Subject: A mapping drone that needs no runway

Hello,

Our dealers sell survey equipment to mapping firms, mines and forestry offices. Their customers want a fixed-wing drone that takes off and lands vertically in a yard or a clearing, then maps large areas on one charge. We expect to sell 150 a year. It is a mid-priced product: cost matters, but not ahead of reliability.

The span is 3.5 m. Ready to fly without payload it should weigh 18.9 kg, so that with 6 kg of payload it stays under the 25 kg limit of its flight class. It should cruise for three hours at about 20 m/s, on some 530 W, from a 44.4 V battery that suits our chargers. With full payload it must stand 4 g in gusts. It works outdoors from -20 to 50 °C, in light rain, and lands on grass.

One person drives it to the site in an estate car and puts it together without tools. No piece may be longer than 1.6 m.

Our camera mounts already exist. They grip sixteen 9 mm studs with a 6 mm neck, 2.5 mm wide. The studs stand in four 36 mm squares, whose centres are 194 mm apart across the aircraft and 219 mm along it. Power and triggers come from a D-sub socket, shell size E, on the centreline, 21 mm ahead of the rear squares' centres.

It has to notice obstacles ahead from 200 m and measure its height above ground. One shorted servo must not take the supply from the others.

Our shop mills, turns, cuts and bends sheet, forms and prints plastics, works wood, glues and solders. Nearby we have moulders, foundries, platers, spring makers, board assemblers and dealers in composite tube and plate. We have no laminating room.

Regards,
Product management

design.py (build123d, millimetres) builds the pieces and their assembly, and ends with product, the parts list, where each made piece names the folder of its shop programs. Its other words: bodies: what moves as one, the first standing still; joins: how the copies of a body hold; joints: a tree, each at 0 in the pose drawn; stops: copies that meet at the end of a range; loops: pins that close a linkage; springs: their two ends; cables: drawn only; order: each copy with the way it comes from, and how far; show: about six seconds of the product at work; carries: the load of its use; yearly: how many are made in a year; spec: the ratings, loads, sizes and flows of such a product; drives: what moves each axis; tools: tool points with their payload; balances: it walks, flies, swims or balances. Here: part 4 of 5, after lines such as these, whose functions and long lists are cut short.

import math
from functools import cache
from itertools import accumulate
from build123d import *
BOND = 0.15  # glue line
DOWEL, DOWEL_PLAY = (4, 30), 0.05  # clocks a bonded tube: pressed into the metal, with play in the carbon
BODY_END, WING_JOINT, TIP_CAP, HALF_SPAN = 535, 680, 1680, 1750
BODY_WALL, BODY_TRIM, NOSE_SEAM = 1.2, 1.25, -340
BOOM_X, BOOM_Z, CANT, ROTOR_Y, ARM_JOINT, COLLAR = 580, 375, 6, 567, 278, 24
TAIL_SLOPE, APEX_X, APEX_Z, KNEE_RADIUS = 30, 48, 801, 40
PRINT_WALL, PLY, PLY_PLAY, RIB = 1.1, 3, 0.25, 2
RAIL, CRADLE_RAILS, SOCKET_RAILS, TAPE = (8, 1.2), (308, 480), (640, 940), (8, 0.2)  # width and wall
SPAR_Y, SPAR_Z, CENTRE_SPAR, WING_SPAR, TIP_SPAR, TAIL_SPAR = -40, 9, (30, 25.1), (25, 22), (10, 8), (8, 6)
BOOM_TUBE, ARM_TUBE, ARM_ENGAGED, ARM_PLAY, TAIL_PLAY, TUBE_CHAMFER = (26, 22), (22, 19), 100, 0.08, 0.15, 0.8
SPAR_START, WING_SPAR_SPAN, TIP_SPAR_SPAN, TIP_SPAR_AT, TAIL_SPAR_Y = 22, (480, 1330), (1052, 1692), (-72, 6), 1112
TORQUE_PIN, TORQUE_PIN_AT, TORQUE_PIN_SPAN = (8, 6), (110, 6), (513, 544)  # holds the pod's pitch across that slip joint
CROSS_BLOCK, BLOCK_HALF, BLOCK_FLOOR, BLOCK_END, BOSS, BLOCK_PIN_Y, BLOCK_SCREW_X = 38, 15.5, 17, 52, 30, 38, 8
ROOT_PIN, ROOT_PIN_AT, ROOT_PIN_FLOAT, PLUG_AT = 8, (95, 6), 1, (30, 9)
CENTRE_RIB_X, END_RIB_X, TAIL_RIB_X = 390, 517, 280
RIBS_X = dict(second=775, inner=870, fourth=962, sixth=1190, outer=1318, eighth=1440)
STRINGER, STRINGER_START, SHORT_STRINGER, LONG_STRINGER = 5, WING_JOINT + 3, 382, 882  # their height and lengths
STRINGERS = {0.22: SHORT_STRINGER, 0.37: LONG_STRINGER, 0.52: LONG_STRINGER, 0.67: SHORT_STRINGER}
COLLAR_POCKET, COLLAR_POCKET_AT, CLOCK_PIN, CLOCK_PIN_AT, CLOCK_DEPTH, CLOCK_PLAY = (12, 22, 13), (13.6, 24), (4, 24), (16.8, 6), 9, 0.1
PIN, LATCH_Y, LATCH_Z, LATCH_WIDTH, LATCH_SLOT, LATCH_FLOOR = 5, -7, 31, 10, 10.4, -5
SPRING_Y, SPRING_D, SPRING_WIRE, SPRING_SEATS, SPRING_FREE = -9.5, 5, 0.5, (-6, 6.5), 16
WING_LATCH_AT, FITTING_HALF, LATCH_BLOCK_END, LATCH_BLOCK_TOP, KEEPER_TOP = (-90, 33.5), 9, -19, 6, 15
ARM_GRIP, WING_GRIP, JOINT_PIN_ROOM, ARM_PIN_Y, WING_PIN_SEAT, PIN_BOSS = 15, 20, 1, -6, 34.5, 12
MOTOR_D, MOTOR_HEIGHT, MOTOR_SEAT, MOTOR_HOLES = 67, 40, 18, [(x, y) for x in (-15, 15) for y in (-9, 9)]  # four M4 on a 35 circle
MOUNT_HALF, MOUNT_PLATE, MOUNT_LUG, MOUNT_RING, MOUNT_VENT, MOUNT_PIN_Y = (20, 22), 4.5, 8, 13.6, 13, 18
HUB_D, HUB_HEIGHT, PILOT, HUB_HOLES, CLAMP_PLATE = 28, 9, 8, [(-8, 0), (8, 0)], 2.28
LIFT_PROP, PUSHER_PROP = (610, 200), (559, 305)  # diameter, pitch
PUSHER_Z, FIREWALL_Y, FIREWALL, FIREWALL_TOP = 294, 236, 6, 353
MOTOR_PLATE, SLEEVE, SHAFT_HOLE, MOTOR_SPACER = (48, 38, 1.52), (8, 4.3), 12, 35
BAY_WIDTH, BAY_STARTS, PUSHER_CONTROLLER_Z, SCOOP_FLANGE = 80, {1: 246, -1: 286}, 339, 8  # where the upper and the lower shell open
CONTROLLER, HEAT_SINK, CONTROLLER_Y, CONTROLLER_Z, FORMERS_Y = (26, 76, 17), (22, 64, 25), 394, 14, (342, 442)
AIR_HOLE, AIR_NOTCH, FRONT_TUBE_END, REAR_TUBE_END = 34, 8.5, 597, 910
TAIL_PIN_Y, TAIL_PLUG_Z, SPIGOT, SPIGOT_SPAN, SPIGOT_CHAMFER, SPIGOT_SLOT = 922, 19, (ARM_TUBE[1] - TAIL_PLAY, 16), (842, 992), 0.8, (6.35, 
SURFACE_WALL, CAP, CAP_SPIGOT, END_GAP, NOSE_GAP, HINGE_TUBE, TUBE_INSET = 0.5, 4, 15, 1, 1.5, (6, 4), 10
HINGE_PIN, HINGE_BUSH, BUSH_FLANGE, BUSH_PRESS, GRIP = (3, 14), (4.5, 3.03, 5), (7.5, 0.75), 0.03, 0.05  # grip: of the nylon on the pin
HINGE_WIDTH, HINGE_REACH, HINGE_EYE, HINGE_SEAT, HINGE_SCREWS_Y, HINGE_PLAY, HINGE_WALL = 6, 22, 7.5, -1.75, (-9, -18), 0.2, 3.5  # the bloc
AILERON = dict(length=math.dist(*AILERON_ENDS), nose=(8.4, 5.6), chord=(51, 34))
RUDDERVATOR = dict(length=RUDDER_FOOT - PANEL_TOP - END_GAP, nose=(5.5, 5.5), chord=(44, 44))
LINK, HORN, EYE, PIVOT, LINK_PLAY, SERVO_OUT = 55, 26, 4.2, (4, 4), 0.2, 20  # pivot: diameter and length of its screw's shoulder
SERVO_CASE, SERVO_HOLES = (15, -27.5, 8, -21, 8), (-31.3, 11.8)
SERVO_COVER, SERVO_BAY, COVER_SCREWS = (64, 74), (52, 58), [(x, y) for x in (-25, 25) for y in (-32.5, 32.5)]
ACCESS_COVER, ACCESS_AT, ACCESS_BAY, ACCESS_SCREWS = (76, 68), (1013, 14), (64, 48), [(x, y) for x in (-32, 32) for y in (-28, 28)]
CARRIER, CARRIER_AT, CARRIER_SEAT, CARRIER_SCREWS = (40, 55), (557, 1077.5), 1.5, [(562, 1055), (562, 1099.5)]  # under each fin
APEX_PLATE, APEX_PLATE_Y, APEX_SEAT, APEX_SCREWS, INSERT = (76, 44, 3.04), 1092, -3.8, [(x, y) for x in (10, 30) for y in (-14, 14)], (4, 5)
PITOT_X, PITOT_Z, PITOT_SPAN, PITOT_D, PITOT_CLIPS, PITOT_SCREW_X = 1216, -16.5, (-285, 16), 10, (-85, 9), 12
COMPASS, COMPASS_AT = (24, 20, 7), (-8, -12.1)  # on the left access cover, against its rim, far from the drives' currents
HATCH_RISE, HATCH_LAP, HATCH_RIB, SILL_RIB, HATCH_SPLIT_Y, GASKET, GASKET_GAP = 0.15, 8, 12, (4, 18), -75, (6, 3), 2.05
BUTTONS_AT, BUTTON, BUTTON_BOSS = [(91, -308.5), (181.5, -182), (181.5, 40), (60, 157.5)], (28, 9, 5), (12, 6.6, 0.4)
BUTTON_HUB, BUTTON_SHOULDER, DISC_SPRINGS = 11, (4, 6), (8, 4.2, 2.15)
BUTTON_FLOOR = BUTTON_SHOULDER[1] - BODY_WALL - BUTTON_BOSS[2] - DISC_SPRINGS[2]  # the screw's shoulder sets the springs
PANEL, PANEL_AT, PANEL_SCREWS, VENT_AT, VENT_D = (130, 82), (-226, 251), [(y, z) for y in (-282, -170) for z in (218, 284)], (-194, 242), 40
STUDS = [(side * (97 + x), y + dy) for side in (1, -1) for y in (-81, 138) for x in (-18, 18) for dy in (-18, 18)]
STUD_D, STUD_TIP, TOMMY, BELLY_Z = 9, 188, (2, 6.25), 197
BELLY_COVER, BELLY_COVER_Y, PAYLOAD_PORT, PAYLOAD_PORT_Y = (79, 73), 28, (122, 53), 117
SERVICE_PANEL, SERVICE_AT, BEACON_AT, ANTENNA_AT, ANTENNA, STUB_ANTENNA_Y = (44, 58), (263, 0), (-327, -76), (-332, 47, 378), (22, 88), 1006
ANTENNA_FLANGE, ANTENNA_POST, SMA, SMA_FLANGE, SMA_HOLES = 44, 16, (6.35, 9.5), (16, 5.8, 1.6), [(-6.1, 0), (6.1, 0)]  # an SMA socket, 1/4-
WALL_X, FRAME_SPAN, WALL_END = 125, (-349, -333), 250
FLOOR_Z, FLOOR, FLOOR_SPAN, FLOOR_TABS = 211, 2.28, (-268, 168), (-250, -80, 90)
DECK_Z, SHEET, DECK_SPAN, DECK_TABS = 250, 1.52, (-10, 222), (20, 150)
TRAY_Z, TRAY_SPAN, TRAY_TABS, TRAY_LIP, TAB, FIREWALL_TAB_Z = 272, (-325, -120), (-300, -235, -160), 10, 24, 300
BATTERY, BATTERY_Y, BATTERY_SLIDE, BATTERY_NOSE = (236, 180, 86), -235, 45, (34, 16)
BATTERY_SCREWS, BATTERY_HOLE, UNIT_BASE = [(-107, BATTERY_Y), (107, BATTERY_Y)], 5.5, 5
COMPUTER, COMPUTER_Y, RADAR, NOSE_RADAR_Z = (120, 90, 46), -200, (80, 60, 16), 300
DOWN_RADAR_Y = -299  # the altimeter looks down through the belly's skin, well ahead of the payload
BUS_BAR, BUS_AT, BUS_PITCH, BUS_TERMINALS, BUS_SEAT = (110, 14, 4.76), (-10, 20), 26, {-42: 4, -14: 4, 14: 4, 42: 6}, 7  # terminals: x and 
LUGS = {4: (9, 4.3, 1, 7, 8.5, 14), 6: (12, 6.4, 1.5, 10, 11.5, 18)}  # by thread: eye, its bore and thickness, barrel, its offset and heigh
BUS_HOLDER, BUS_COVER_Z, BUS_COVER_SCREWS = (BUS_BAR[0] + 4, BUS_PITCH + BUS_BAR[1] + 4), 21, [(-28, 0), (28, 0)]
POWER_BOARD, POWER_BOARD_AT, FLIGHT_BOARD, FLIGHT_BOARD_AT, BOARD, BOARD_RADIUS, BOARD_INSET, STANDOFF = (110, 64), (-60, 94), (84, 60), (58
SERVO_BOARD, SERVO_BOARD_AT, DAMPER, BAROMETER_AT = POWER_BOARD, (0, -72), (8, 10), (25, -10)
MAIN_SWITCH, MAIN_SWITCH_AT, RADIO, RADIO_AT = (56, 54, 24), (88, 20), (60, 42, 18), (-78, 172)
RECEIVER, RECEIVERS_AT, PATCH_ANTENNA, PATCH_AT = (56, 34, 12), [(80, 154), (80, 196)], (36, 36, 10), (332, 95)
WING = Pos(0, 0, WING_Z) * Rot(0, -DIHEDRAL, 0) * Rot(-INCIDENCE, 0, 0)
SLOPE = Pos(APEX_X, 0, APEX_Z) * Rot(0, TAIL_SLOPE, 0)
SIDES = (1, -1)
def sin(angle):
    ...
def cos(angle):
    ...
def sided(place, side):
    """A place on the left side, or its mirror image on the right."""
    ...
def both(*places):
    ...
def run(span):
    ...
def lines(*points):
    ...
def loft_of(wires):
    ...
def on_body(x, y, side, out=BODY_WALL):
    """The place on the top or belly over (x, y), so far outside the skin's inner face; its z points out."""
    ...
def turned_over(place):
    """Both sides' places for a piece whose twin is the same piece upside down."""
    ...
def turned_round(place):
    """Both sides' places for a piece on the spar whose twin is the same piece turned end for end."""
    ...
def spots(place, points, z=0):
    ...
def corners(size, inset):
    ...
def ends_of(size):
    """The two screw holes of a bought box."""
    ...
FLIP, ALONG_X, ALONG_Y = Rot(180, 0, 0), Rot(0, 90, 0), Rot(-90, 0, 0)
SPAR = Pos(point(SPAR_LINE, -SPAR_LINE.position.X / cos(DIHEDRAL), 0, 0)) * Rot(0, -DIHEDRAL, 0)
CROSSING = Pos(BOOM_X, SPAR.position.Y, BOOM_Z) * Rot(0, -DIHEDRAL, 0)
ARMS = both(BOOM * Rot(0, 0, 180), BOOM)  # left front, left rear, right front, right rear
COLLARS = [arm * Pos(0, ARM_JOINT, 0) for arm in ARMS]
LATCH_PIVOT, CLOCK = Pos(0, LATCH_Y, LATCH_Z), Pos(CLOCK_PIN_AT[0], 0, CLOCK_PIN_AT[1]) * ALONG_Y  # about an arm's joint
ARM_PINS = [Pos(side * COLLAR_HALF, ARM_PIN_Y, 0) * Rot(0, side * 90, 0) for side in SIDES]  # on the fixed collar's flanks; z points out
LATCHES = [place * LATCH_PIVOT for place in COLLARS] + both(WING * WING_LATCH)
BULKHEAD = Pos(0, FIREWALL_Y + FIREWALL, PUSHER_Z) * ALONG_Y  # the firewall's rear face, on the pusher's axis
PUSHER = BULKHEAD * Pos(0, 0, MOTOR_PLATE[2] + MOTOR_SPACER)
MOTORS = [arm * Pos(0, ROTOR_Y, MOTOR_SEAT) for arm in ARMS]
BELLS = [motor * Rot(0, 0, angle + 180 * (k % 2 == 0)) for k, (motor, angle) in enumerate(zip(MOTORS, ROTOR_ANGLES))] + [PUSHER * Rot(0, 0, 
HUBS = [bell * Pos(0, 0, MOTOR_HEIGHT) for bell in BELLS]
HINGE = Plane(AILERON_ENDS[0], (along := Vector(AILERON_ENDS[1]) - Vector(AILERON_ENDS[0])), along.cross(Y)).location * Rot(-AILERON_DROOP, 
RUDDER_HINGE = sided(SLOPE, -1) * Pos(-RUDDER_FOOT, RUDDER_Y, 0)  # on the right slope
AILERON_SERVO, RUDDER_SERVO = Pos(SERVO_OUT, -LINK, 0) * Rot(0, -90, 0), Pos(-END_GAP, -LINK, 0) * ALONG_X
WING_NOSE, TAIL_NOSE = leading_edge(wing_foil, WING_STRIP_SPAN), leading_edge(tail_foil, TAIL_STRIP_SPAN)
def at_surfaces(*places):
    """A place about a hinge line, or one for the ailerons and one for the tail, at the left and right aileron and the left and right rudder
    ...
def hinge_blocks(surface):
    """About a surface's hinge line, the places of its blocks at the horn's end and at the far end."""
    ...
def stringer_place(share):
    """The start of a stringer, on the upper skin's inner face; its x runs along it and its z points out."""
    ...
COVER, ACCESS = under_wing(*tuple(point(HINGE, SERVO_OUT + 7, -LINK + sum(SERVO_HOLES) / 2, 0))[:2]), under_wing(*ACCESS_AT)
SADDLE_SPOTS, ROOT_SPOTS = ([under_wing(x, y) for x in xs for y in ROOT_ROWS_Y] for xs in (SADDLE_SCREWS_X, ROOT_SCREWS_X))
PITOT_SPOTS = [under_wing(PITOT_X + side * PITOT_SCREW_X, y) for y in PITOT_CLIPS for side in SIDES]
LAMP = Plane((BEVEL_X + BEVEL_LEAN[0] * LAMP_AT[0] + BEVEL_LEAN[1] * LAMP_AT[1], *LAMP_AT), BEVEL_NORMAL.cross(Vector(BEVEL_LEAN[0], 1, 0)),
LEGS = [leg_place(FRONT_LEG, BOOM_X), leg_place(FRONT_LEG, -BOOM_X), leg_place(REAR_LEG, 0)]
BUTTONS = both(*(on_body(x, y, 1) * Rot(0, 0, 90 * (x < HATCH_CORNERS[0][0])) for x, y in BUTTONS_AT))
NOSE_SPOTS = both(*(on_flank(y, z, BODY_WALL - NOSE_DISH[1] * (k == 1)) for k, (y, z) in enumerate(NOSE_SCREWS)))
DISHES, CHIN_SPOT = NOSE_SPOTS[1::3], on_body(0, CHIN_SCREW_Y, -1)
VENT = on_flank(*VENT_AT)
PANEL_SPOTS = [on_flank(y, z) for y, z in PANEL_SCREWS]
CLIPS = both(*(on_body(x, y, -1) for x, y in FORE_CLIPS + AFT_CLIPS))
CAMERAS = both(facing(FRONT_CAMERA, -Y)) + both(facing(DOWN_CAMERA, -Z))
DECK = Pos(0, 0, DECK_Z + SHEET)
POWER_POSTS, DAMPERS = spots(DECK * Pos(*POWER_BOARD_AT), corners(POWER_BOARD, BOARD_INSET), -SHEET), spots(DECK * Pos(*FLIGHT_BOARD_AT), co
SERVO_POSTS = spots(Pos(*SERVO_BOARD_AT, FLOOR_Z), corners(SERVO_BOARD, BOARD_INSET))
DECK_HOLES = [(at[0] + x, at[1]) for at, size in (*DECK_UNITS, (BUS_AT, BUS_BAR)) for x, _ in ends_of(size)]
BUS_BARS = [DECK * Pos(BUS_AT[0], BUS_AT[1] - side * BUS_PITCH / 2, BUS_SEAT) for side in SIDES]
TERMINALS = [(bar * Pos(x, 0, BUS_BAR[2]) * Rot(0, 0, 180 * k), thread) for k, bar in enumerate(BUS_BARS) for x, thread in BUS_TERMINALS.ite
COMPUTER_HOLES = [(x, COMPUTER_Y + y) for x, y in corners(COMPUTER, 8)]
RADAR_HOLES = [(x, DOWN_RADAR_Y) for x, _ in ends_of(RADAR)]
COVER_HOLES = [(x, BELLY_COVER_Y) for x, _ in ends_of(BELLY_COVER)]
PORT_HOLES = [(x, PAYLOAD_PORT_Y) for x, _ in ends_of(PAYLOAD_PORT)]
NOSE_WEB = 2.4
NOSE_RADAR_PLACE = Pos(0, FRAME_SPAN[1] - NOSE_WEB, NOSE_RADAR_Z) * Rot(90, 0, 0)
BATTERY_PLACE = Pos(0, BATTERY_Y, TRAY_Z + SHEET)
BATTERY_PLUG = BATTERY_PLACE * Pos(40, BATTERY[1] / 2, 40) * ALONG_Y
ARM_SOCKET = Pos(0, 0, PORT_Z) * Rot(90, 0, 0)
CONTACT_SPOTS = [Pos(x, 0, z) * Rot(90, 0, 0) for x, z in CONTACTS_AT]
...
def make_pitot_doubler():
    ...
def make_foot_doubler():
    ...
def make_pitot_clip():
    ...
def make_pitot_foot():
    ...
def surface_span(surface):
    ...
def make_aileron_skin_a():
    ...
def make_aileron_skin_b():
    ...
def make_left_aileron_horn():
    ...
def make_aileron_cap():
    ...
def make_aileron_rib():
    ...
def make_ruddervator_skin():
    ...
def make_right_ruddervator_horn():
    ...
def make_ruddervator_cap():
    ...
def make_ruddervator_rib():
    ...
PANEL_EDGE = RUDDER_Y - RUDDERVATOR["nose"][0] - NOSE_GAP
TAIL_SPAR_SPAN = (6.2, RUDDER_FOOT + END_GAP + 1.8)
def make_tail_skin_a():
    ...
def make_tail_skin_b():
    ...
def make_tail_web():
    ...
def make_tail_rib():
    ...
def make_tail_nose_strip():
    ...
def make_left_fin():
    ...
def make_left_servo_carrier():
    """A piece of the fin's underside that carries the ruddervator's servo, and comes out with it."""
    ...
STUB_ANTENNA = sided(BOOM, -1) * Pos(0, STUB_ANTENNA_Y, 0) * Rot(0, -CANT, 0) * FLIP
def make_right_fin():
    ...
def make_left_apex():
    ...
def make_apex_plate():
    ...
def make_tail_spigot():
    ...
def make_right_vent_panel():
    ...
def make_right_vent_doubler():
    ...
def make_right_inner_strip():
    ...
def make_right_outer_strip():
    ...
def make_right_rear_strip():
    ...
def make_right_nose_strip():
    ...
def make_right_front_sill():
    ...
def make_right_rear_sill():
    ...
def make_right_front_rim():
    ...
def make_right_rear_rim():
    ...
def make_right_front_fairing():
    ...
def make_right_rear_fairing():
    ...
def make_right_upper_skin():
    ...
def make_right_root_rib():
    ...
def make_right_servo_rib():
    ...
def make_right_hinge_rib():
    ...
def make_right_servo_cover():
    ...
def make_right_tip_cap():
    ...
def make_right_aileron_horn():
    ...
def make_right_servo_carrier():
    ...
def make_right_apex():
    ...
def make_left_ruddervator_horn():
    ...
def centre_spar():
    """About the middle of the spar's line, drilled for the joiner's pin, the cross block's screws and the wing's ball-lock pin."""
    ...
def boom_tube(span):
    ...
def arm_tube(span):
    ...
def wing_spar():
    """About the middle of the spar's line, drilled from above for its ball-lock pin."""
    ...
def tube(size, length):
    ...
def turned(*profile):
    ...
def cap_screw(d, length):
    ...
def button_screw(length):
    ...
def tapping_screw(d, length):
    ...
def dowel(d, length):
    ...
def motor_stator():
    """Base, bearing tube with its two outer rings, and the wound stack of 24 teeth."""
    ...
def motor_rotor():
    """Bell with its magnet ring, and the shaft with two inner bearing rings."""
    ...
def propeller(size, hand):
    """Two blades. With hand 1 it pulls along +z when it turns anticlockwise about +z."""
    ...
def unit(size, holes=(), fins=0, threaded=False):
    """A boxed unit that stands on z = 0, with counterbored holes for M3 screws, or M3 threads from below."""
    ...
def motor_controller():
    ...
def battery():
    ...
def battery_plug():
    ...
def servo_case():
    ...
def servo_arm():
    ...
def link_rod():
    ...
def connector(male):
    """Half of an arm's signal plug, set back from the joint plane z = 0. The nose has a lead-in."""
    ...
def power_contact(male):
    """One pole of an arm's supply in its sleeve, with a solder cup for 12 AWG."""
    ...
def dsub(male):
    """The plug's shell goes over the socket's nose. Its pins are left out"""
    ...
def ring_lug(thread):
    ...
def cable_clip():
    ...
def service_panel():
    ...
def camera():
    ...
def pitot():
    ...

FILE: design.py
def ball_lock_pin(grip):
    """Its shoulder lies at z = 0. The two balls near its tip, which its button lets in, are left out"""
    r = PIN / 2 - 0.02
    return turned((0, -grip - 5), (r - 0.6, -grip - 5), (r, -grip - 4), (r, 0), (4.5, 0), (4.5, 2), (3, 3), (3, 6), (5, 7), (5, 9), (1.8, 9), (1.8, 11), (0, 11))


def shoulder_screw(size):
    r, shoulder = size[0] / 2, -size[1]
    with BuildPart() as part:
        add(turned((0, shoulder - 4), (1.2, shoulder - 4), (1.5, shoulder - 3.7), (1.5, shoulder), (r, shoulder), (r, 0), (3, 0), (3, 3), (0, 3)))
        with BuildSketch(Plane.XY.offset(3)):
            RegularPolygon(1, 6, major_radius=False)
        extrude(amount=-2, mode=Mode.SUBTRACT)
    return part.part


def thumb_screw():
    return turned((0, -95), (0.5, -95), (1.4, -93.5), (1.4, -90.6), (2, -90), (2, 0), (4, 0), (4, 6), (8, 6), (8, 9.5), (0, 9.5))


def clinch_nut(d):
    shank, body, height = {3: (2.1, 3.15, 1.5), 4: (2.7, 3.95, 2)}[d]
    return turned((d / 2, -0.9), (shank, -0.9), (shank, 0), (body, 0), (body, height), (d / 2, height))


def insert(length):
    return turned((1.5, -length), (2, -length), (2, 0), (1.5, 0))


def damper():
    r, height = DAMPER[0] / 2, DAMPER[1]
    return turned((0, -4), (1.5, -4), (1.5, 0), (r, 0), (r, 1.5), (r - 1, height / 2), (r, height - 1.5), (r, height), (1.5, height), (1.5, height - 5.5), (0, height - 5.5))


def barometer_foam():
    with BuildPart() as part:
        extrude(rounded((10, 10), 1), 5)
        extrude(rounded((8.4, 7), 1), 1.2, mode=Mode.SUBTRACT)
    return part.part


def seam_tape(surface):
    """Round the nose of a control surface, over its seam."""
    wires = []
    for x in surface_span(surface):
        r = surface["nose"][0] + run(surface["nose"]) * x / surface["length"] + 0.05
        half = math.degrees(TAPE[0] / 2 / r)
        inner, outer = ([Vector(x, -at * cos(t), at * sin(t)) for t in (-half, 0, half)] for at in (r, r + TAPE[1]))
        wires.append(Wire([Edge.make_three_point_arc(*inner), *lines(inner[2], outer[2]), Edge.make_three_point_arc(*outer), *lines(outer[0], inner[0])]))
    return loft_of(wires)


def gasket():
    """Drawn at its free thickness."""
    return hatch_band(1.5, 1.5 + GASKET[0], HATCH_RISE - GASKET_GAP + 0.03, HATCH_RISE - GASKET_GAP + GASKET[1])


def helix_antenna():
    """Its foot is hollow over the socket's flange and screws."""
    r, height = ANTENNA[0] / 2, ANTENNA[1]
    return turned((r - 2, 0), (r, 0), (r, height - 3), (r - 3, height), (0, height), (0, SMA[1] + 0.6), (SMA[0] / 2, SMA[1] + 0.6), (SMA[0] / 2, 4), (r - 2, 4))


def sma_socket():
    with BuildPart() as part:
        add(drilled(rounded(SMA_FLANGE, 2.5), SMA_FLANGE[2], [(at, 2.6) for at in SMA_HOLES]))
        add([peg(Location(), SMA[0], SMA_FLANGE[2], SMA[1]), peg(Location(), 4.4, -9, 0)])
    return part.part


def hinge_bush():
    """It stands on the face under its flange. It is sold oversize for an H7 seat, and has this bore once it is pressed in."""
    (seat, bore, length), (flange, thick) = HINGE_BUSH, BUSH_FLANGE
    d = seat + BUSH_PRESS
    return turned((bore / 2, -thick), (flange / 2, -thick), (flange / 2, 0), (d / 2, 0), (d / 2, length - thick), (bore / 2, length - thick))


def stub_antenna():
    return turned((0, 8), (3.15, 8), (3.15, 16), (4.5, 16), (4.5, 22), (3.5, 23), (5, 26), (5, 49), (3.5, 51), (0, 51))


def beacon():
    return turned((0, -8), (5.05, -8), (5.05, 0.02), (12, 0.02), (12, 3), (10, 7), (6, 9.5), (0, 10.5))


# Places of the copies; in each list the left side comes first

WINGS, SLOPES = both(WING), both(SLOPE)
ARM_NAMES, SURFACE_NAMES = ("left front", "left rear", "right front", "right rear"), ("left aileron", "right aileron", "left ruddervator", "right ruddervator")
FRONT_ARMS, REAR_ARMS = ARMS[::2], ARMS[1::2]
BOOM_TUBE_SPANS = [(side * SPAR.position.Y + BLOCK_FLOOR + 0.2, ARM_JOINT - 0.2) for side in (-1, 1)]
ARM_TUBE_SPANS = [(ARM_JOINT - ARM_ENGAGED, end - 0.2) for end in (FRONT_TUBE_END, REAR_TUBE_END)]
CENTRE_SPAR_SPAN = (SPAR_START, (SPAR.inverse() * WING * Pos(WING_JOINT - 0.5, SPAR_Y, SPAR_Z)).position.X)
CROSSINGS = turned_round(CROSSING)
SPAR_PINS = [Pos(SPAR.position + at) * ALONG_Y for at in joiner_pins()]
BOOM_PINS, SPAR_SCREWS = ([crossing * place for crossing in CROSSINGS for place in places] for places in (BLOCK_PINS, BLOCK_SCREWS))
MOUNT_PINS = [arm * Pos(0, ROTOR_Y + side * MOUNT_PIN_Y, (MOTOR_SEAT - MOUNT_RING) / 2) for arm in ARMS for side in SIDES]
FIXED_SCREWS, ARM_SCREWS, KEEL_SCREWS = ([place * screw for place in COLLARS for screw in screws] for screws in (collar_screws(-1), collar_screws(1)[:2], collar_screws(1)[2:]))
ARM_SOCKETS = [place * ARM_SOCKET for place in COLLARS] + TAIL_PLUGS
CONTACTS = [place * spot for place in COLLARS for spot in CONTACT_SPOTS]
MOTOR_SCREWS = [place * FLIP for motor in MOTORS for place in spots(motor, MOTOR_HOLES, -MOUNT_PLATE)]
PUSHER_SCREWS = [place * FLIP for place in spots(BULKHEAD, MOTOR_HOLES, -FIREWALL - MOTOR_PLATE[2])]
HUB_SCREWS = [place for hub in HUBS for place in spots(hub, HUB_HOLES, HUB_HEIGHT + CLAMP_PLATE)]
CONTROLLERS = [arm * Pos(0, CONTROLLER_Y, CONTROLLER_Z) for arm in ARMS] + [Pos(0, 0, PUSHER_CONTROLLER_Z - PUSHER_Z) * BULKHEAD * Rot(0, 0, 90)]
POWER_PLACE, SERVO_PLACE, FLIGHT_PLACE = Pos(*POWER_BOARD_AT, DECK_Z + STANDOFF), Pos(*SERVO_BOARD_AT, FLOOR_Z + STANDOFF), DECK * Pos(*FLIGHT_BOARD_AT, DAMPER[1])
BRANCHES, MAINS = ([place for place, thread in TERMINALS if thread == size] for size in LUGS)
BUS_COVER_PLACES = spots(DECK * Pos(*BUS_AT), BUS_COVER_SCREWS, BUS_COVER_Z + PRINT_WALL)
FILTERS, PATCH = both(VENT * Pos(0, 0, -BODY_WALL - 1) * FLIP), on_body(*PATCH_AT, 1, -0.25) * FLIP
UNIT_SCREWS = spots(DECK, DECK_HOLES, UNIT_BASE) + spots(Pos(0, 0, FLOOR_Z + FLOOR), COMPUTER_HOLES, UNIT_BASE) + [Pos(*at, FLOOR_Z - UNIT_BASE) * FLIP for at in COVER_HOLES + PORT_HOLES]
UNIT_SCREWS += [place * FLIP for place in spots(NOSE_RADAR_PLACE, ends_of(RADAR), -NOSE_WEB)] + spots(Pos(0, 0, FLOOR_Z + FLOOR), RADAR_HOLES, UNIT_BASE)
PANEL_PLACES = both(*PANEL_SPOTS)
SERVOS = at_surfaces(AILERON_SERVO, RUDDER_SERVO)
SERVO_SCREWS = [servo * Pos(0, y, 2) for servo in SERVOS for y in SERVO_HOLES]
COVER_PLACES, ACCESS_PLACES = both(*spots(WING * COVER, COVER_SCREWS)), both(*spots(WING * ACCESS, ACCESS_SCREWS))
SADDLE_PLACES, ROOT_PLACES = (both(*(WING * place * Pos(0, 0, 0.03) for place in places)) for places in (SADDLE_SPOTS, ROOT_SPOTS))
PITOT_PLACES = [WING * place * Pos(0, 0, 1.6) for place in PITOT_SPOTS]
COMPASS_PLACE = WING * ACCESS * Pos(*COMPASS_AT, -PRINT_WALL) * FLIP
CARRIER_PLACES = both(*(place * FLIP for place in spots(SLOPE, CARRIER_SCREWS, CARRIER_SEAT - 2)))
LINKS = at_surfaces(Pos(CAP + LINK_PLAY, -LINK, -HORN) * ALONG_X)
PIVOTS = [place for link in LINKS for place in (link * Pos(0, 0, -LINK_PLAY) * FLIP, link * Pos(0, LINK, PIVOT[1] - LINK_PLAY))]  # at the servo's arm, at the horn
HINGES = at_surfaces(ALONG_X)
HINGE_ENDS = [place for hinge, surface in zip(HINGES, (AILERON, AILERON, RUDDERVATOR, RUDDERVATOR)) for place in (hinge * FLIP, hinge * Pos(0, 0, surface["length"]))]  # z points out
HINGE_BLOCKS = [place for pair in zip(*map(at_surfaces, hinge_blocks(AILERON), hinge_blocks(RUDDERVATOR))) for place in pair]
HINGE_SCREWS = [place * Pos(0, y, -HINGE_EYE / 2) * FLIP for place in HINGE_BLOCKS for y in HINGE_SCREWS_Y]
STRINGER_PLACES = {size: both(*(WING * stringer_place(share) * Pos(size / 2, RIB / 2, -BOND - STRINGER / 2) * Rot(90, 0, 0) for share, length in STRINGERS.items() if length == size))
                   for size in (SHORT_STRINGER, LONG_STRINGER)}
AILERONS, RUDDERVATORS = turned_over(WING * HINGE), turned_over(RUDDER_HINGE)[::-1]
APEX = Pos(0, APEX_PLATE_Y, APEX_Z + APEX_SEAT - APEX_PLATE[2])
APEX_PLACES = [place * FLIP for side in SIDES for place in spots(APEX, [(side * x, y) for x, y in APEX_SCREWS])]
TAIL_PINS = [arm * Pos(0, TAIL_PIN_Y, 27.5) for arm in REAR_ARMS]
JOINT_PINS = [place * ARM_PINS[k in (0, 3)] for k, place in enumerate(COLLARS)] + [crossing * Pos(0, 0, WING_PIN_SEAT) for crossing in CROSSINGS]  # four arms, on their outer flanks, and two wings
LAMPS = both(WING * LAMP * Pos(0, 0, 0.1))
BEACON, SERVICE = on_body(*BEACON_AT, -1), on_body(*SERVICE_AT, -1)
THUMB_SCREWS = [Pos(*at, TRAY_Z + SHEET + BATTERY[2]) for at in BATTERY_SCREWS]


def across(frames, x, thick=RIB):
    """Both sides' places for a plate that stands across x."""
    return [frames[0] * Plane.YZ.offset(x).location, frames[1] * Plane.YZ.offset(-x - thick).location]


if __name__ == "__main__":
    stator, rotor, controller, latch, plug, socket = motor_stator(), motor_rotor(), motor_controller(), make_latch(), dsub(True), dsub(False)
    button, small_tapper, tapper = button_screw(8), tapping_screw(2.2, 6.5), tapping_screw(2.9, 9.5)
    wall, centre_rib, cross_block, stud, bar, lug = make_side_wall(), make_centre_rib(), make_cross_block(), make_payload_stud(), make_bus_bar(), ring_lug(4)
    fixed_collar, arm_collar, cradle, mount, tail_socket = make_fixed_collar(), make_arm_collar(), make_controller_cradle(), make_motor_mount(), make_tail_socket()
    front_top, front_bottom, rear_top, rear_bottom = make_front_arm_top(), make_front_arm_bottom(), make_rear_arm_top(), make_rear_arm_bottom()
    front_leg, rear_leg, front_foot, turn_button = make_front_leg(), make_rear_leg(), make_front_foot(), make_turn_button()
    second_rib, inner_rib, fourth_rib, sixth_rib, outer_rib, eighth_rib = make_second_rib(), make_inner_rib(), make_fourth_rib(), make_sixth_rib(), make_outer_rib(), make_eighth_rib()
    wing_web, tail_web, tail_rib, tail_strip, lens = make_wing_web(), make_tail_web(), make_tail_rib(), make_tail_nose_strip(), make_lens()
    saddle, keeper, access_cover, spar, clocking_pin = make_spar_saddle(), make_wing_keeper(), make_access_cover(), centre_spar(), dowel(*DOWEL)
    aileron_a, aileron_b, aileron_cap, rudder_skin, rudder_cap = make_aileron_skin_a(), make_aileron_skin_b(), make_aileron_cap(), make_ruddervator_skin(), make_ruddervator_cap()
    tail_a, tail_b, spigot, spring, clamp_plate, clip = make_tail_skin_a(), make_tail_skin_b(), make_tail_spigot(), make_latch_spring(), make_clamp_plate(), cable_clip()
    left_prop, right_prop, case, servo_horn, link, pin = propeller(LIFT_PROP, 1), propeller(LIFT_PROP, -1), servo_case(), servo_arm(), link_rod(), shoulder_screw(PIVOT)
    end_rib, motor_plate, latch_block, hinge_block, bezel = make_end_rib(), make_motor_plate(), make_latch_block(), make_hinge_block(), make_lamp_bezel()
    short_stringer, long_stringer = make_short_stringer(), make_long_stringer()
    assembly = Compound(children=[
        Location() * make_lower_shell(),  # Lower shell-1
        Location() * make_upper_shell(),  # Upper shell-1

        Location() * make_left_inner_strip(),  # Left inner strip-1
        Location() * make_right_inner_strip(),  # Right inner strip-1
        Location() * make_left_outer_strip(),  # Left outer strip-1
        Location() * make_right_outer_strip(),  # Right outer strip-1
        Location() * make_left_rear_strip(),  # Left rear strip-1
        Location() * make_right_rear_strip(),  # Right rear strip-1
        Location() * make_air_scoop(),  # Air scoop-1
        Location() * make_hatch(),  # Hatch-1
        Location() * make_left_front_sill(),  # Left front sill-1
        Location() * make_left_rear_sill(),  # Left rear sill-1
        Location() * make_right_front_sill(),  # Right front sill-1
        Location() * make_right_rear_sill(),  # Right rear sill-1
        Location() * gasket(),  # Hatch gasket-1
        Location() * make_left_front_rim(),  # Left front rim-1
        Location() * make_left_rear_rim(),  # Left rear rim-1
        Location() * make_right_front_rim(),  # Right front rim-1
        Location() * make_right_rear_rim(),  # Right rear rim-1
        *[place * Pos(0, 0, BUTTON_BOSS[2]) * turn_button for place in BUTTONS],  # Turn button
        *[place * Pos(0, 0, BUTTON_BOSS[2] + BUTTON_FLOOR) * tube(DISC_SPRINGS[:2], DISC_SPRINGS[2]) for place in BUTTONS],  # Disc spring
        *[place * Pos(0, 0, BUTTON_SHOULDER[1] - BODY_WALL) * shoulder_screw(BUTTON_SHOULDER) for place in BUTTONS],  # Button screw
        *[place * Pos(0, 0, -BODY_WALL) * insert(INSERT[1]) for place in BUTTONS],  # Button insert
        Location() * make_nose_frame(),  # Nose frame-1
        Location() * make_nose_cover(),  # Nose cover-1
        *[place * small_tapper for place in (*NOSE_SPOTS, CHIN_SPOT)],  # Nose screw
        *[place * camera() for place in CAMERAS],  # Camera
        NOSE_RADAR_PLACE * unit(RADAR, ends_of(RADAR), threaded=True),  # Forward radar-1
        Location() * make_left_vent_panel(),  # Left vent panel-1
        Location() * make_right_vent_panel(),  # Right vent panel-1
        Location() * make_left_vent_doubler(),  # Left vent doubler-1
        Location() * make_right_vent_doubler(),  # Right vent doubler-1
        *[place * turned((0, 0), (VENT_D / 2 + 0.45, 0), (VENT_D / 2 + 0.45, 5), (0, 5)) for place in FILTERS],  # Vent filter
        *[place * Pos(0, 0, -BODY_WALL - 0.03) * clip for place in CLIPS],  # Cable clip
        *[place * small_tapper for place in CLIPS],  # Clip screw
        *[place * Pos(0, 0, 1.4) * tapping_screw(2.2, 9.5) for place in PANEL_PLACES],  # Panel screw
        SERVICE * service_panel(),  # Arming panel-1
        BEACON * beacon(),  # Beacon-1
        Location() * make_antenna_mount(),  # Antenna mount-1
        ANTENNA_FOOT * sma_socket(),  # Antenna socket-1
        *[place * small_tapper for place in spots(ANTENNA_FOOT, SMA_HOLES, SMA_FLANGE[2])],  # Antenna screw
        ANTENNA_FOOT * helix_antenna(),  # Satellite antenna-1
        PATCH * unit(PATCH_ANTENNA),  # Heading antenna-1
        Pos(SPAR.position) * make_dihedral_joiner(),  # Dihedral joiner-1
        *[place * spar for place in turned_round(SPAR)],  # Centre spar
        *[place * Pos(0, 0, -DOWEL[1] / 2) * clocking_pin for place in SPAR_PINS],  # Spar pin
        *[place * wall for place in across([Location()] * 2, WALL_X, PLY)],  # Side wall
        *[place * centre_rib for place in across([Location()] * 2, CENTRE_RIB_X)],  # Centre rib
        *[place * end_rib for place in across([Location()] * 2, END_RIB_X)],  # End rib
        *[place * tube(TORQUE_PIN, run(TORQUE_PIN_SPAN)) for place in both(WING * Pos(TORQUE_PIN_SPAN[0], *TORQUE_PIN_AT) * ALONG_X)],  # Torque pin
        Plane.XZ.offset(-FIREWALL_Y - FIREWALL).location * make_firewall(),  # Firewall-1
        *[BULKHEAD * Pos(0, 0, z) * motor_plate for z in (-FIREWALL - MOTOR_PLATE[2], 0)],  # Motor plate
        *[place * tube(SLEEVE, FIREWALL) for place in spots(BULKHEAD, MOTOR_HOLES, -FIREWALL)],  # Firewall sleeve
        *[place * tube(SLEEVE, MOTOR_SPACER) for place in spots(BULKHEAD, MOTOR_HOLES, MOTOR_PLATE[2])],  # Motor spacer
        Pos(0, 0, FLOOR_Z) * make_floor(),  # Floor-1
        *[Pos(*at, FLOOR_Z + FLOOR) * clinch_nut(4) for at in STUDS],  # Floor nut
        *[Pos(*at, FLOOR_Z) * stud for at in STUDS],  # Payload stud
        Pos(0, COMPUTER_Y, FLOOR_Z + FLOOR) * unit(COMPUTER, corners(COMPUTER, 8), 9),  # Image computer-1
        Pos(0, DOWN_RADAR_Y, FLOOR_Z + FLOOR) * unit(RADAR, ends_of(RADAR)),  # Downward radar-1
        Pos(0, BELLY_COVER_Y, BELLY_Z) * make_belly_cover(),  # Belly cover-1
        PAYLOAD_SOCKET * make_payload_port(),  # Payload port-1
        Pos(0, 0, DECK_Z) * make_deck(),  # Deck-1
        *[place * tube((4.2, 3), STANDOFF) for place in POWER_POSTS + SERVO_POSTS],  # Standoff
        *[Pos(*at, DECK_Z) * FLIP * clinch_nut(3) for at in DECK_HOLES + plan(DAMPERS)],  # Deck nut
        *[place * damper() for place in DAMPERS],  # Damper
        POWER_PLACE * make_power_board(),  # Power board-1
        SERVO_PLACE * make_servo_board(),  # Servo board-1
        FLIGHT_PLACE * make_flight_board(),  # Flight board-1
        FLIGHT_PLACE * Pos(*BAROMETER_AT, BOARD) * barometer_foam(),  # Barometer foam-1
        *[place * Pos(0, 0, STANDOFF + BOARD) * button for place in POWER_POSTS + SERVO_POSTS],  # Board screw, thread lock
        *[place * Pos(0, 0, DAMPER[1] + BOARD) * button_screw(6) for place in DAMPERS],  # Damper screw, thread lock
        DECK * Pos(*MAIN_SWITCH_AT) * unit(MAIN_SWITCH, ends_of(MAIN_SWITCH), 5),  # Main switch-1
        DECK * Pos(*RADIO_AT) * unit(RADIO, ends_of(RADIO)),  # Radio-1
        *[DECK * Pos(*at) * unit(RECEIVER, ends_of(RECEIVER)) for at in RECEIVERS_AT],  # Satellite receiver
        *[place * button for place in UNIT_SCREWS],  # Unit screw, thread lock
        DECK * Pos(*BUS_AT) * make_bus_holder(),  # Bus holder-1
        *[place * bar for place in BUS_BARS],  # Bus bar
        *[place * lug for place in BRANCHES],  # Ring lug
        *[place * Pos(0, 0, LUGS[4][2]) * tube(LUGS[4][:2], 0.5) for place in BRANCHES],  # Terminal washer
        *[place * Pos(0, 0, LUGS[4][2] + 0.5) * cap_screw(4, 6) for place in BRANCHES],  # Terminal screw
        *[place * ring_lug(6) for place in MAINS],  # Main lug
        *[place * Pos(0, 0, LUGS[6][2]) * tube(LUGS[6][:2], 0.5) for place in MAINS],  # Main washer
        *[place * Pos(0, 0, LUGS[6][2] + 0.5) * cap_screw(6, 10) for place in MAINS],  # Main screw
        DECK * Pos(*BUS_AT) * make_bus_cover(),  # Bus cover-1
        *[place * small_tapper for place in BUS_COVER_PLACES],  # Bus cover screw
        Pos(0, 0, TRAY_Z) * make_battery_tray(),  # Battery tray-1
        *[Pos(*at, TRAY_Z) * FLIP * clinch_nut(4) for at in BATTERY_SCREWS],  # Tray nut
        BATTERY_PLACE * battery(),  # Battery-1
        BATTERY_PLUG * battery_plug(),  # Battery plug-1
        *[place * thumb_screw() for place in THUMB_SCREWS],  # Thumb screw
        *[place * cross_block for place in CROSSINGS],  # Cross block
        *[place * button_screw(6) for place in SPAR_SCREWS],  # Spar screw, thread lock
        *[place * Pos(0, 0, -DOWEL[1] / 2) * clocking_pin for place in BOOM_PINS],  # Boom pin
        *[place * saddle for place in turned_round(SADDLE)],  # Spar saddle
        *[place * small_tapper for place in SADDLE_PLACES],  # Saddle screw
        *[arm * boom_tube(BOOM_TUBE_SPANS[0]) for arm in FRONT_ARMS],  # Front boom tube
        *[arm * boom_tube(BOOM_TUBE_SPANS[1]) for arm in REAR_ARMS],  # Rear boom tube
        WINGS[0] * make_left_front_fairing(),  # Left front fairing-1
        WINGS[0] * make_left_rear_fairing(),  # Left rear fairing-1
        WINGS[1] * make_right_front_fairing(),  # Right front fairing-1
        WINGS[1] * make_right_rear_fairing(),  # Right rear fairing-1
        LEGS[2] * make_rear_leg_stub(),  # Rear leg stub-1
        *[place * front_leg for place in LEGS[:2]],  # Front leg
        LEGS[2] * rear_leg,  # Rear leg-1
        *[place * front_foot for place in LEGS[:2]],  # Front foot
        LEGS[2] * make_rear_foot(),  # Rear foot-1
        *[place * Pos(0, 0, 0.08) * tapper for place in LEG_SCREWS],  # Leg screw
        *[place * tapper for place in FOOT_SCREWS],  # Foot screw
        *[place * fixed_collar for place in COLLARS],  # Fixed collar
        *[place * arm_collar for place in COLLARS],  # Arm collar
        *[place * button_screw(10) for place in FIXED_SCREWS],  # Boom screw, thread lock
        *[place * button_screw(12) for place in ARM_SCREWS],  # Collar screw, thread lock
        *[place * button for place in KEEL_SCREWS],  # Keel screw, thread lock
        *[place * CLOCK * Pos(0, 0, CLOCK_DEPTH - 1 - CLOCK_PIN[1]) * dowel(*CLOCK_PIN) for place in COLLARS],  # Clocking pin
        *[place * connector(False) for place in ARM_SOCKETS],  # Arm socket
        *[place * connector(True) for place in ARM_SOCKETS],  # Arm plug
        *[place * power_contact(False) for place in CONTACTS],  # Power socket
        *[place * power_contact(True) for place in CONTACTS],  # Power plug
        *[place * latch for place in LATCHES],  # Latch
        *[place * Pos(0, SPRING_Y, SPRING_SEATS[0]) * spring for place in LATCHES],  # Latch spring
        *[place * Pos(-15, 0, 0) * ALONG_X * dowel(PIN, 30) for place in LATCHES[:4]],  # Arm latch pin
        *[place * Pos(-FITTING_HALF, 0, 0) * ALONG_X * dowel(PIN, 2 * FITTING_HALF) for place in LATCHES[4:]],  # Wing latch pin
        *[keeper_pin(place) * Pos(0, 0, -15) * dowel(PIN, 30) for place in LATCHES[:4]],  # Arm keeper pin
        *[keeper_pin(place) * Pos(0, 0, -FITTING_HALF) * dowel(PIN, 2 * FITTING_HALF) for place in LATCHES[4:]],  # Wing keeper pin
        *[place * latch_block for place in LATCHES[4:]],  # Latch block
        *[place * keeper for place in LATCHES[4:]],  # Wing keeper
        *[arm * arm_tube(ARM_TUBE_SPANS[0]) for arm in FRONT_ARMS],  # Front arm tube
        *[arm * arm_tube(ARM_TUBE_SPANS[1]) for arm in REAR_ARMS],  # Rear arm tube
        *[arm * front_top for arm in FRONT_ARMS],  # Front arm top
        *[arm * front_bottom for arm in FRONT_ARMS],  # Front arm bottom
        *[arm * rear_top for arm in REAR_ARMS],  # Rear arm top
        *[arm * rear_bottom for arm in REAR_ARMS],  # Rear arm bottom
        *[arm * cradle for arm in ARMS],  # Controller cradle
        *[arm * tail_socket for arm in REAR_ARMS],  # Tail socket
        *[arm * Pos(0, ROTOR_Y, 0) * mount for arm in ARMS],  # Motor mount
        *[place * Pos(0, 0, -DOWEL[1] / 2) * clocking_pin for place in MOUNT_PINS],  # Mount pin
        *[place * controller for place in CONTROLLERS],  # Motor controller
        *[place * stator for place in (*MOTORS, PUSHER)],  # Motor stator
        *[place * rotor for place in BELLS],  # Motor rotor
        *[place * cap_screw(4, 10) for place in MOTOR_SCREWS],  # Motor screw, thread lock
        *[place * cap_screw(4, 50) for place in PUSHER_SCREWS],  # Firewall screw, thread lock
        *[HUBS[k] * left_prop for k in (0, 3)],  # Anticlockwise propeller
        *[HUBS[k] * right_prop for k in (1, 2)],  # Clockwise propeller
        HUBS[4] * Pos(0, 0, HUB_HEIGHT) * FLIP * propeller(PUSHER_PROP, 1),  # Pusher propeller-1
        *[hub * Pos(0, 0, HUB_HEIGHT) * clamp_plate for hub in HUBS],  # Clamp plate
        *[place * cap_screw(3, 18) for place in HUB_SCREWS],  # Hub screw, thread lock
        *[place * plug for place in WING_PLUGS],  # Plug
        *[place * socket for place in (*WING_PLUGS, PAYLOAD_SOCKET)],  # Socket
        *[place * wing_spar() for place in turned_round(SPAR)],  # Wing spar
        *[place * tube(TIP_SPAR, run(TIP_SPAR_SPAN)) for place in both(WING * Pos(TIP_SPAR_SPAN[0], *TIP_SPAR_AT) * ALONG_X)],  # Tip spar
        *[place * dowel(ROOT_PIN, 40) for place in both(WING * Pos(WING_JOINT - 20, *ROOT_PIN_AT) * ALONG_X)],  # Incidence pin
        WINGS[0] * make_left_root_rib(),  # Left root rib-1
        WINGS[1] * make_right_root_rib(),  # Right root rib-1
        *[place * small_tapper for place in ROOT_PLACES],  # Root screw
        *[place * second_rib for place in across(WINGS, RIBS_X["second"])],  # Second rib
        *[place * inner_rib for place in across(WINGS, RIBS_X["inner"])],  # Inner rib
        *[place * fourth_rib for place in across(WINGS, RIBS_X["fourth"])],  # Fourth rib
        COMPASS_PLACE * unit(COMPASS),  # Compass-1
        WINGS[0] * make_left_servo_rib(),  # Left servo rib-1
        WINGS[1] * make_right_servo_rib(),  # Right servo rib-1
        *[place * sixth_rib for place in across(WINGS, RIBS_X["sixth"])],  # Sixth rib
        *[place * outer_rib for place in across(WINGS, RIBS_X["outer"])],  # Outer rib
        *[place * eighth_rib for place in across(WINGS, RIBS_X["eighth"])],  # Eighth rib
        WINGS[0] * make_left_hinge_rib(),  # Left hinge rib-1
        WINGS[1] * make_right_hinge_rib(),  # Right hinge rib-1
        *[place * wing_web for place in (WING * WEB, sided(WING * WEB, -1) * Pos(0, 0, RIB) * Rot(0, 180, 0))],  # Wing web
        *[place * short_stringer for place in STRINGER_PLACES[SHORT_STRINGER]],  # Short stringer
        *[place * long_stringer for place in STRINGER_PLACES[LONG_STRINGER]],  # Long stringer
        WING * WING_NOSE * make_left_nose_strip(),  # Left nose strip-1
        sided(WING * WING_NOSE, -1) * make_right_nose_strip(),  # Right nose strip-1
        WINGS[0] * make_left_upper_skin(),  # Left upper skin-1
        WINGS[0] * make_left_lower_skin(),  # Left lower skin-1
        WINGS[1] * make_right_upper_skin(),  # Right upper skin-1
        WINGS[1] * make_right_lower_skin(),  # Right lower skin-1
        WINGS[0] * COVER * make_left_servo_cover(),  # Left servo cover-1
        sided(WING * COVER, -1) * make_right_servo_cover(),  # Right servo cover-1
        *[place * small_tapper for place in COVER_PLACES],  # Cover screw
        *[place * access_cover for place in both(WING * ACCESS)],  # Access cover
        *[place * small_tapper for place in ACCESS_PLACES],  # Access screw
        WINGS[0] * make_left_tip_cap(),  # Left tip cap-1
        WINGS[1] * make_right_tip_cap(),  # Right tip cap-1
        LAMPS[0] * make_red_lamp_board(),  # Red lamp board-1
        LAMPS[1] * make_green_lamp_board(),  # Green lamp board-1
        LAMPS[0] * lens,  # Red lens-1
        LAMPS[1] * lens,  # Green lens-1
        *[place * bezel for place in LAMPS],  # Lamp bezel
        WING * make_pitot_clip(),  # Pitot clip-1
        WING * make_pitot_doubler(),  # Pitot doubler-1
        WING * make_foot_doubler(),  # Foot doubler-1
        *[place * small_tapper for place in PITOT_PLACES],  # Pitot screw
        WING * make_pitot_foot(),  # Pitot foot-1
        WING * Pos(PITOT_X, PITOT_SPAN[0], PITOT_Z) * ALONG_Y * pitot(),  # Pitot probe-1
        *[place * aileron_a for place in AILERONS],  # Aileron skin A
        *[place * aileron_b for place in AILERONS],  # Aileron skin B
        AILERONS[0] * make_left_aileron_horn(),  # Left aileron horn-1
        sided(WING * HINGE, -1) * make_right_aileron_horn(),  # Right aileron horn-1
        *[place * aileron_cap for place in AILERONS],  # Aileron cap
        *[place * make_aileron_rib() for place in AILERONS],  # Aileron rib
        *[place * Pos(0, 0, TUBE_INSET) * tube(HINGE_TUBE, AILERON["length"] - 2 * TUBE_INSET) for place in HINGES[:2]],  # Aileron tube
        *[place * seam_tape(AILERON) for place in AILERONS],  # Aileron tape
        *[place * hinge_block for place in HINGE_BLOCKS],  # Hinge block
        *[place * small_tapper for place in HINGE_SCREWS],  # Hinge screw
        *[place * Pos(0, 0, END_GAP) * hinge_bush() for place in HINGE_ENDS],  # Hinge bush
        *[place * Pos(0, 0, HINGE_BUSH[2] - HINGE_PIN[1]) * dowel(*HINGE_PIN) for place in HINGE_ENDS],  # Hinge pin
        *[place * case for place in SERVOS],  # Servo case
        *[place * servo_horn for place in at_surfaces(AILERON_SERVO * Rot(0, 0, 90), RUDDER_SERVO * Rot(0, 0, -90))],  # Servo arm
        *[place * small_tapper for place in SERVO_SCREWS],  # Servo screw
        *[place * link for place in LINKS],  # Link rod
        *[place * Pos(0, 0, -PIVOT[1]) * insert(CAP) for place in PIVOTS[1::2]],  # Horn insert
        *[place * pin for place in PIVOTS],  # Pivot screw, thread lock
        SLOPES[0] * make_left_fin(),  # Left fin-1
        SLOPES[1] * make_right_fin(),  # Right fin-1
        SLOPES[0] * make_left_servo_carrier(),  # Left servo carrier-1
        SLOPES[1] * make_right_servo_carrier(),  # Right servo carrier-1

        *[place * small_tapper for place in CARRIER_PLACES],  # Carrier screw
        *[arm * Pos(0, SPIGOT_SPAN[0], 0) * ALONG_Y * spigot for arm in REAR_ARMS],  # Tail spigot
        *[place * ball_lock_pin(45) for place in TAIL_PINS],  # Tail pin
        *[place * ball_lock_pin(ARM_GRIP) for place in JOINT_PINS[:4]],  # Arm pin
        *[place * ball_lock_pin(WING_GRIP) for place in JOINT_PINS[4:]],  # Wing pin
        STUB_ANTENNA * stub_antenna(),  # Radio antenna-1
        *[place * tube(TAIL_SPAR, run(TAIL_SPAR_SPAN)) for place in both(SLOPE * Pos(TAIL_SPAR_SPAN[0], TAIL_SPAR_Y, 0) * ALONG_X)],  # Tail spar
        *[place * tail_a for place in turned_over(SLOPE)],  # Tail skin A
        *[place * tail_b for place in turned_over(SLOPE)],  # Tail skin B
        *[place * Plane.XZ.offset(1 - PANEL_EDGE).location * tail_web for place in turned_over(SLOPE)],  # Tail web
        *[place * Plane.YZ.offset(TAIL_RIB_X).location * tail_rib for place in turned_over(SLOPE)],  # Tail rib
        *[place * TAIL_NOSE * tail_strip for place in turned_over(SLOPE)],  # Tail nose strip
        SLOPES[0] * make_left_apex(),  # Left apex-1
        SLOPES[1] * make_right_apex(),  # Right apex-1
        APEX * make_apex_plate(),  # Apex plate-1
        *[place * Pos(0, 0, -APEX_PLATE[2]) * insert(INSERT[1]) for place in APEX_PLACES],  # Apex insert
        *[place * button for place in APEX_PLACES],  # Apex screw, thread lock
        *[place * turn * rudder_skin for place in RUDDERVATORS for turn in (Location(), Pos(RUDDERVATOR["length"], 0, 0) * Rot(0, 180, 0))],  # Ruddervator skin
        sided(RUDDER_HINGE, -1) * make_left_ruddervator_horn(),  # Left ruddervator horn-1
        RUDDER_HINGE * make_right_ruddervator_horn(),  # Right ruddervator horn-1
        *[place * rudder_cap for place in RUDDERVATORS],  # Ruddervator cap
        *[place * make_ruddervator_rib() for place in RUDDERVATORS],  # Ruddervator rib
        *[place * Pos(0, 0, TUBE_INSET) * tube(HINGE_TUBE, RUDDERVATOR["length"] - 2 * TUBE_INSET) for place in HINGES[2:]],  # Ruddervator tube
        *[place * seam_tape(RUDDERVATOR) for place in RUDDERVATORS],  # Ruddervator tape
    ])


# Pieces

WHITE, BLACK, RED, DARK = "#f4f4f2 paint", "#101216 paint", "#b3122e anodised aluminium", "#16171a anodised aluminium"
HANDS, BOTH = ("Left", "Right"), ("left", "right")


def made(material, finish, *names):
    return {name: {"folder": name.lower().replace(" ", "_"), "material": material, "finish": finish} for name in names}


def handed(*names):
    return [f"{hand} {name}" for name in names for hand in HANDS]


def standard(size, *names):
    return {name: {"bought": size} for name in names}


def bought(what, material, finish, grams, **more):
    return {"bought": what, "material": material, "finish": finish, "grams": round(grams, 1), **more}


def carbon(size, length, more=""):
    return bought(f"carbon tube {size[0]} x {size[1]} x {length:.0f}{more}", "carbon fibre", "#1c1c1e plastic", 1.55e-3 * math.pi / 4 * (size[0] ** 2 - size[1] ** 2) * length)


def tapped(d, holes, start, end):
    return [{"male": False, "d": d, "pitch": {3: 0.5, 4: 0.7}[d], "from": [x, y, start], "to": [x, y, end]} for x, y in holes]


def stud_thread(start):
    return [{"male": True, "d": 3, "pitch": 0.5, "from": [0, 0, start], "to": [0, 0, start - 4]}]


def boxed(what, grams, finish=DARK, **more):
    return bought(what, "aluminium", finish, grams, **more)


MOTOR = "brushless outrunner motor 6218, 180 KV, 48 V, 3200 W, with Hall encoder"
SERVO_UNIT = "sealed digital PWM servo, 15 mm, 7.4 V, 2 N m, 3 A stalled, steel gears, magnetic encoder"
CONNECTOR = "sealed high-density D-sub connector, shell size E, 15 pins of 3 A"
ARM_CONNECTOR = "blind-mate connector, 2 mm pitch, 6 pins of 3 A and a coaxial contact"
BULLET_CONTACT = "gold-plated 5 mm bullet contact, 80 A, in a nylon sleeve"
(BOARD_SCREW, DAMPER_SCREW, UNIT_SCREW, SPAR_SCREW, BOOM_SCREW, COLLAR_SCREW, KEEL_SCREW, MOTOR_SCREW, FIREWALL_SCREW, HUB_SCREW, PIVOT_SCREW, APEX_SCREW) = (
    f"{name} screw, thread lock" for name in ("Board", "Damper", "Unit", "Spar", "Boom", "Collar", "Keel", "Motor", "Firewall", "Hub", "Pivot", "Apex"))
ARM_TUBE_WORK = f", bore H9, ground to {ARM_TUBE[0] - ARM_PLAY} h8 over its first {ARM_ENGAGED}, chamfered and cross-drilled"
SMA_THREAD = {"d": SMA[0], "pitch": 0.706, "from": [0, 0, 4], "to": [0, 0, SMA[1]]}
FLAT_RIBS = [f"{name.capitalize()} rib" for name in RIBS_X]
PIECES = {
    **made("PC", WHITE, "Lower shell", "Upper shell", "Hatch", "Tail skin A", "Tail skin B", *handed("upper skin", "lower skin")),
    **made("PC", BLACK, "Front arm top", "Front arm bottom", "Rear arm top", "Rear arm bottom", "Aileron skin A", "Aileron skin B", "Ruddervator skin"),
    **made("PC", "clear", *FLAT_RIBS, "Centre rib", "End rib", "Short stringer", "Long stringer", "Wing web", "Tail rib", "Tail web", "Tail nose strip", *handed("nose strip")),  # they grow and shrink with the skins
    **made("resin", WHITE, "Nose cover", "Nose frame", *handed("front fairing", "rear fairing", "fin")),  # a tough engineering grade, which the paint keeps from the sun
    **made("PA12", WHITE, "Turn button", "Rear leg stub", "Access cover", "Air scoop", *handed("apex", "vent panel", "servo cover", "servo carrier", "tip cap")),
    **made("PA12", BLACK, "Payload port", "Belly cover", "Front leg", "Rear leg", "Front foot", "Rear foot", "Lamp bezel", "Pitot clip", "Pitot foot"),
    **made("PA12", BLACK, "Aileron cap", "Ruddervator cap", *handed("aileron horn", "ruddervator horn")),
    **made("PA12", "grey plastic", "Bus holder", "Bus cover", "Spar saddle", "Controller cradle", "Tail socket", "Pitot doubler", "Foot doubler", "Antenna mount", "Aileron rib", "Ruddervator rib"),
    **made("PA12", "grey plastic", *handed("vent doubler", "root rib", "servo rib", "hinge rib")),
    **made("resin", "grey plastic", *handed("inner strip", "outer strip", "rear strip", "front sill", "rear sill", "front rim", "rear rim")),  # thin frames would warp in nylon powder
    **made("plywood", "birch", "Side wall", "Firewall"),
    **made("aluminium 6061-T6", "aluminium", "Floor", "Deck", "Motor plate"),
    **made("aluminium 6061-T6", "anodised aluminium", "Tail spigot", "Cross block"),  # anodised, as they touch carbon
    **made("aluminium 7075-T6", "anodised aluminium", "Dihedral joiner"),
    **made("aluminium 6061-T6", DARK, "Motor mount", "Clamp plate", "Hinge block"),
    **made("aluminium 6061-T6", WHITE, "Apex plate"),
    **made("aluminium 5052-H32", "aluminium", "Battery tray"),
    **made("aluminium 7075-T6", DARK, "Fixed collar", "Arm collar", "Wing keeper"),
    **made("aluminium 7075-T6", RED, "Latch", "Latch block"),
    **made("aluminium 7075-T6", "#4a4a4c anodised aluminium", "Payload stud"),
    **made("stainless steel 304", "stainless steel", "Latch spring"),
    **made("copper", "tin", "Bus bar"),
    **made("FR4", "green plastic", "Power board", "Servo board", "Flight board", "Red lamp board", "Green lamp board"),
    "Red lens": {"folder": "lens", "material": "resin", "finish": "#c01010 clear"},
    "Green lens": {"folder": "lens", "material": "resin", "finish": "#10a030 clear"},
    **standard("ISO7380 M3x6", DAMPER_SCREW, SPAR_SCREW), **standard("ISO7380 M3x8", BOARD_SCREW, UNIT_SCREW, KEEL_SCREW, APEX_SCREW),
    **standard("ISO7380 M3x10", BOOM_SCREW), **standard("ISO7380 M3x12", COLLAR_SCREW),
    **standard("TAPPING 2.2x6.5", *(f"{name} screw" for name in ("Nose", "Clip", "Cover", "Access", "Carrier", "Servo", "Saddle", "Root", "Pitot", "Bus cover", "Hinge", "Antenna"))),
    "Panel screw": {"bought": "TAPPING 2.2x9.5", "finish": "#b3122e paint"}, **standard("TAPPING 2.9x9.5", "Leg screw", "Foot screw"),
    **standard("ISO4762 M4x6", "Terminal screw"), **standard("ISO4762 M6x10", "Main screw"), **standard("ISO4762 M4x10", MOTOR_SCREW), **standard("ISO4762 M4x50", FIREWALL_SCREW),
    **standard("ISO4762 M3x18", HUB_SCREW),
    **standard("DIN137 M4", "Terminal washer"), **standard("DIN137 M6", "Main washer"), **standard("INSERT M3x4", "Horn insert"), **standard("INSERT M3x5", "Button insert", "Apex insert"),
    **standard("ISO2338 5x30", "Arm latch pin", "Arm keeper pin"), **standard("ISO2338 5x18", "Wing latch pin", "Wing keeper pin"), **standard("ISO2338 8x40", "Incidence pin"),
    **standard("ISO2338 4x30", "Spar pin", "Boom pin", "Mount pin"), **standard("ISO2338 4x24", "Clocking pin"),
    **standard("STANDOFF M3x8", "Standoff"), **standard("CLINCH M3", "Deck nut"), **standard("CLINCH M4", "Floor nut", "Tray nut"),
    "Hinge pin": bought("grooved pin ISO 8745 3 x 14, knurled over half its length", "stainless steel", "stainless steel", 0.8),
    "Hinge bush": bought("flanged polymer plain bearing 3 x 4.5 x 5, flange 7.5 x 0.75", "plastic", "grey plastic", 0.1),
    "Firewall sleeve": bought("spacer sleeve 8 x 4.3 x 6", "aluminium", "aluminium", 0.6),
    "Motor spacer": bought("spacer sleeve 8 x 4.3 x 35", "aluminium", DARK, 3.4),
    **{f"{name} tape": bought("glass-fibre tape 8 x 0.2, laid in epoxy", "plastic", "black plastic", 1.4, flexible=True) for name in ("Aileron", "Ruddervator")},
    "Centre spar": carbon(CENTRE_SPAR, run(CENTRE_SPAR_SPAN), ", bore H9, chamfered and cross-drilled"),
    "Wing spar": carbon(WING_SPAR, run(WING_SPAR_SPAN), ", ground to h8, chamfered and cross-drilled"),
    "Torque pin": carbon(TORQUE_PIN, run(TORQUE_PIN_SPAN)),
    "Tip spar": carbon(TIP_SPAR, run(TIP_SPAR_SPAN)),
    "Tail spar": carbon(TAIL_SPAR, run(TAIL_SPAR_SPAN)),
    "Front boom tube": carbon(BOOM_TUBE, run(BOOM_TUBE_SPANS[0]), ", bore H9, chamfered and cross-drilled"),
    "Rear boom tube": carbon(BOOM_TUBE, run(BOOM_TUBE_SPANS[1]), ", bore H9, chamfered and cross-drilled"),
    "Front arm tube": carbon(ARM_TUBE, run(ARM_TUBE_SPANS[0]), ARM_TUBE_WORK),
    "Rear arm tube": carbon(ARM_TUBE, run(ARM_TUBE_SPANS[1]), ARM_TUBE_WORK),
    "Aileron tube": carbon(HINGE_TUBE, AILERON["length"] - 2 * TUBE_INSET),
    "Ruddervator tube": carbon(HINGE_TUBE, RUDDERVATOR["length"] - 2 * TUBE_INSET),
    "Motor stator": bought(MOTOR, "steel", DARK, 190, threads=tapped(4, MOTOR_HOLES, 0, 7)),
    "Motor rotor": bought(MOTOR, "steel", DARK, 130, threads=tapped(3, HUB_HOLES, MOTOR_HEIGHT, MOTOR_HEIGHT - 7.5)),
    "Motor controller": bought("sealed motor controller 80 A, 52 V, with telemetry and heat sink", "aluminium", DARK, 85),
    "Anticlockwise propeller": bought("carbon propeller 24 x 7.9 inch, anticlockwise", "carbon fibre", "#121214 plastic", 62),
    "Clockwise propeller": bought("carbon propeller 24 x 7.9 inch, clockwise", "carbon fibre", "#121214 plastic", 62),
    "Pusher propeller": bought("carbon propeller 22 x 12 inch", "carbon fibre", "#121214 plastic", 58),
    "Servo case": bought(SERVO_UNIT, "aluminium", DARK, 36),
    "Servo arm": bought(SERVO_UNIT, "aluminium", RED, 4, threads=tapped(3, [(0, HORN)], 9, 12)),
    "Link rod": bought(f"bronze link rod {LINK} with two {PIVOT[0]} mm eyes", "phosphor bronze", BLACK, 4.5),
    PIVOT_SCREW: bought("shoulder screw 4 x 4, M3 x 4", "stainless steel", "stainless steel", 1.2, threads=stud_thread(-PIVOT[1])),
    "Button screw": bought("shoulder screw 4 x 6, M3 x 4, with a nylon locking patch", "stainless steel", "stainless steel", 1.4, threads=stud_thread(-BUTTON_SHOULDER[1])),
    "Damper": bought("gel vibration damper 8 x 10, 0.4 N/mm, with an M3 stud and an M3 nut", "silicone", "blue rubber", 1.2, threads=stud_thread(0) + tapped(3, [(0, 0)], DAMPER[1], DAMPER[1] - 5.5)),
    "Barometer foam": bought("open-cell foam cap 10 x 10 x 5", "foam", "black foam", 0.1),
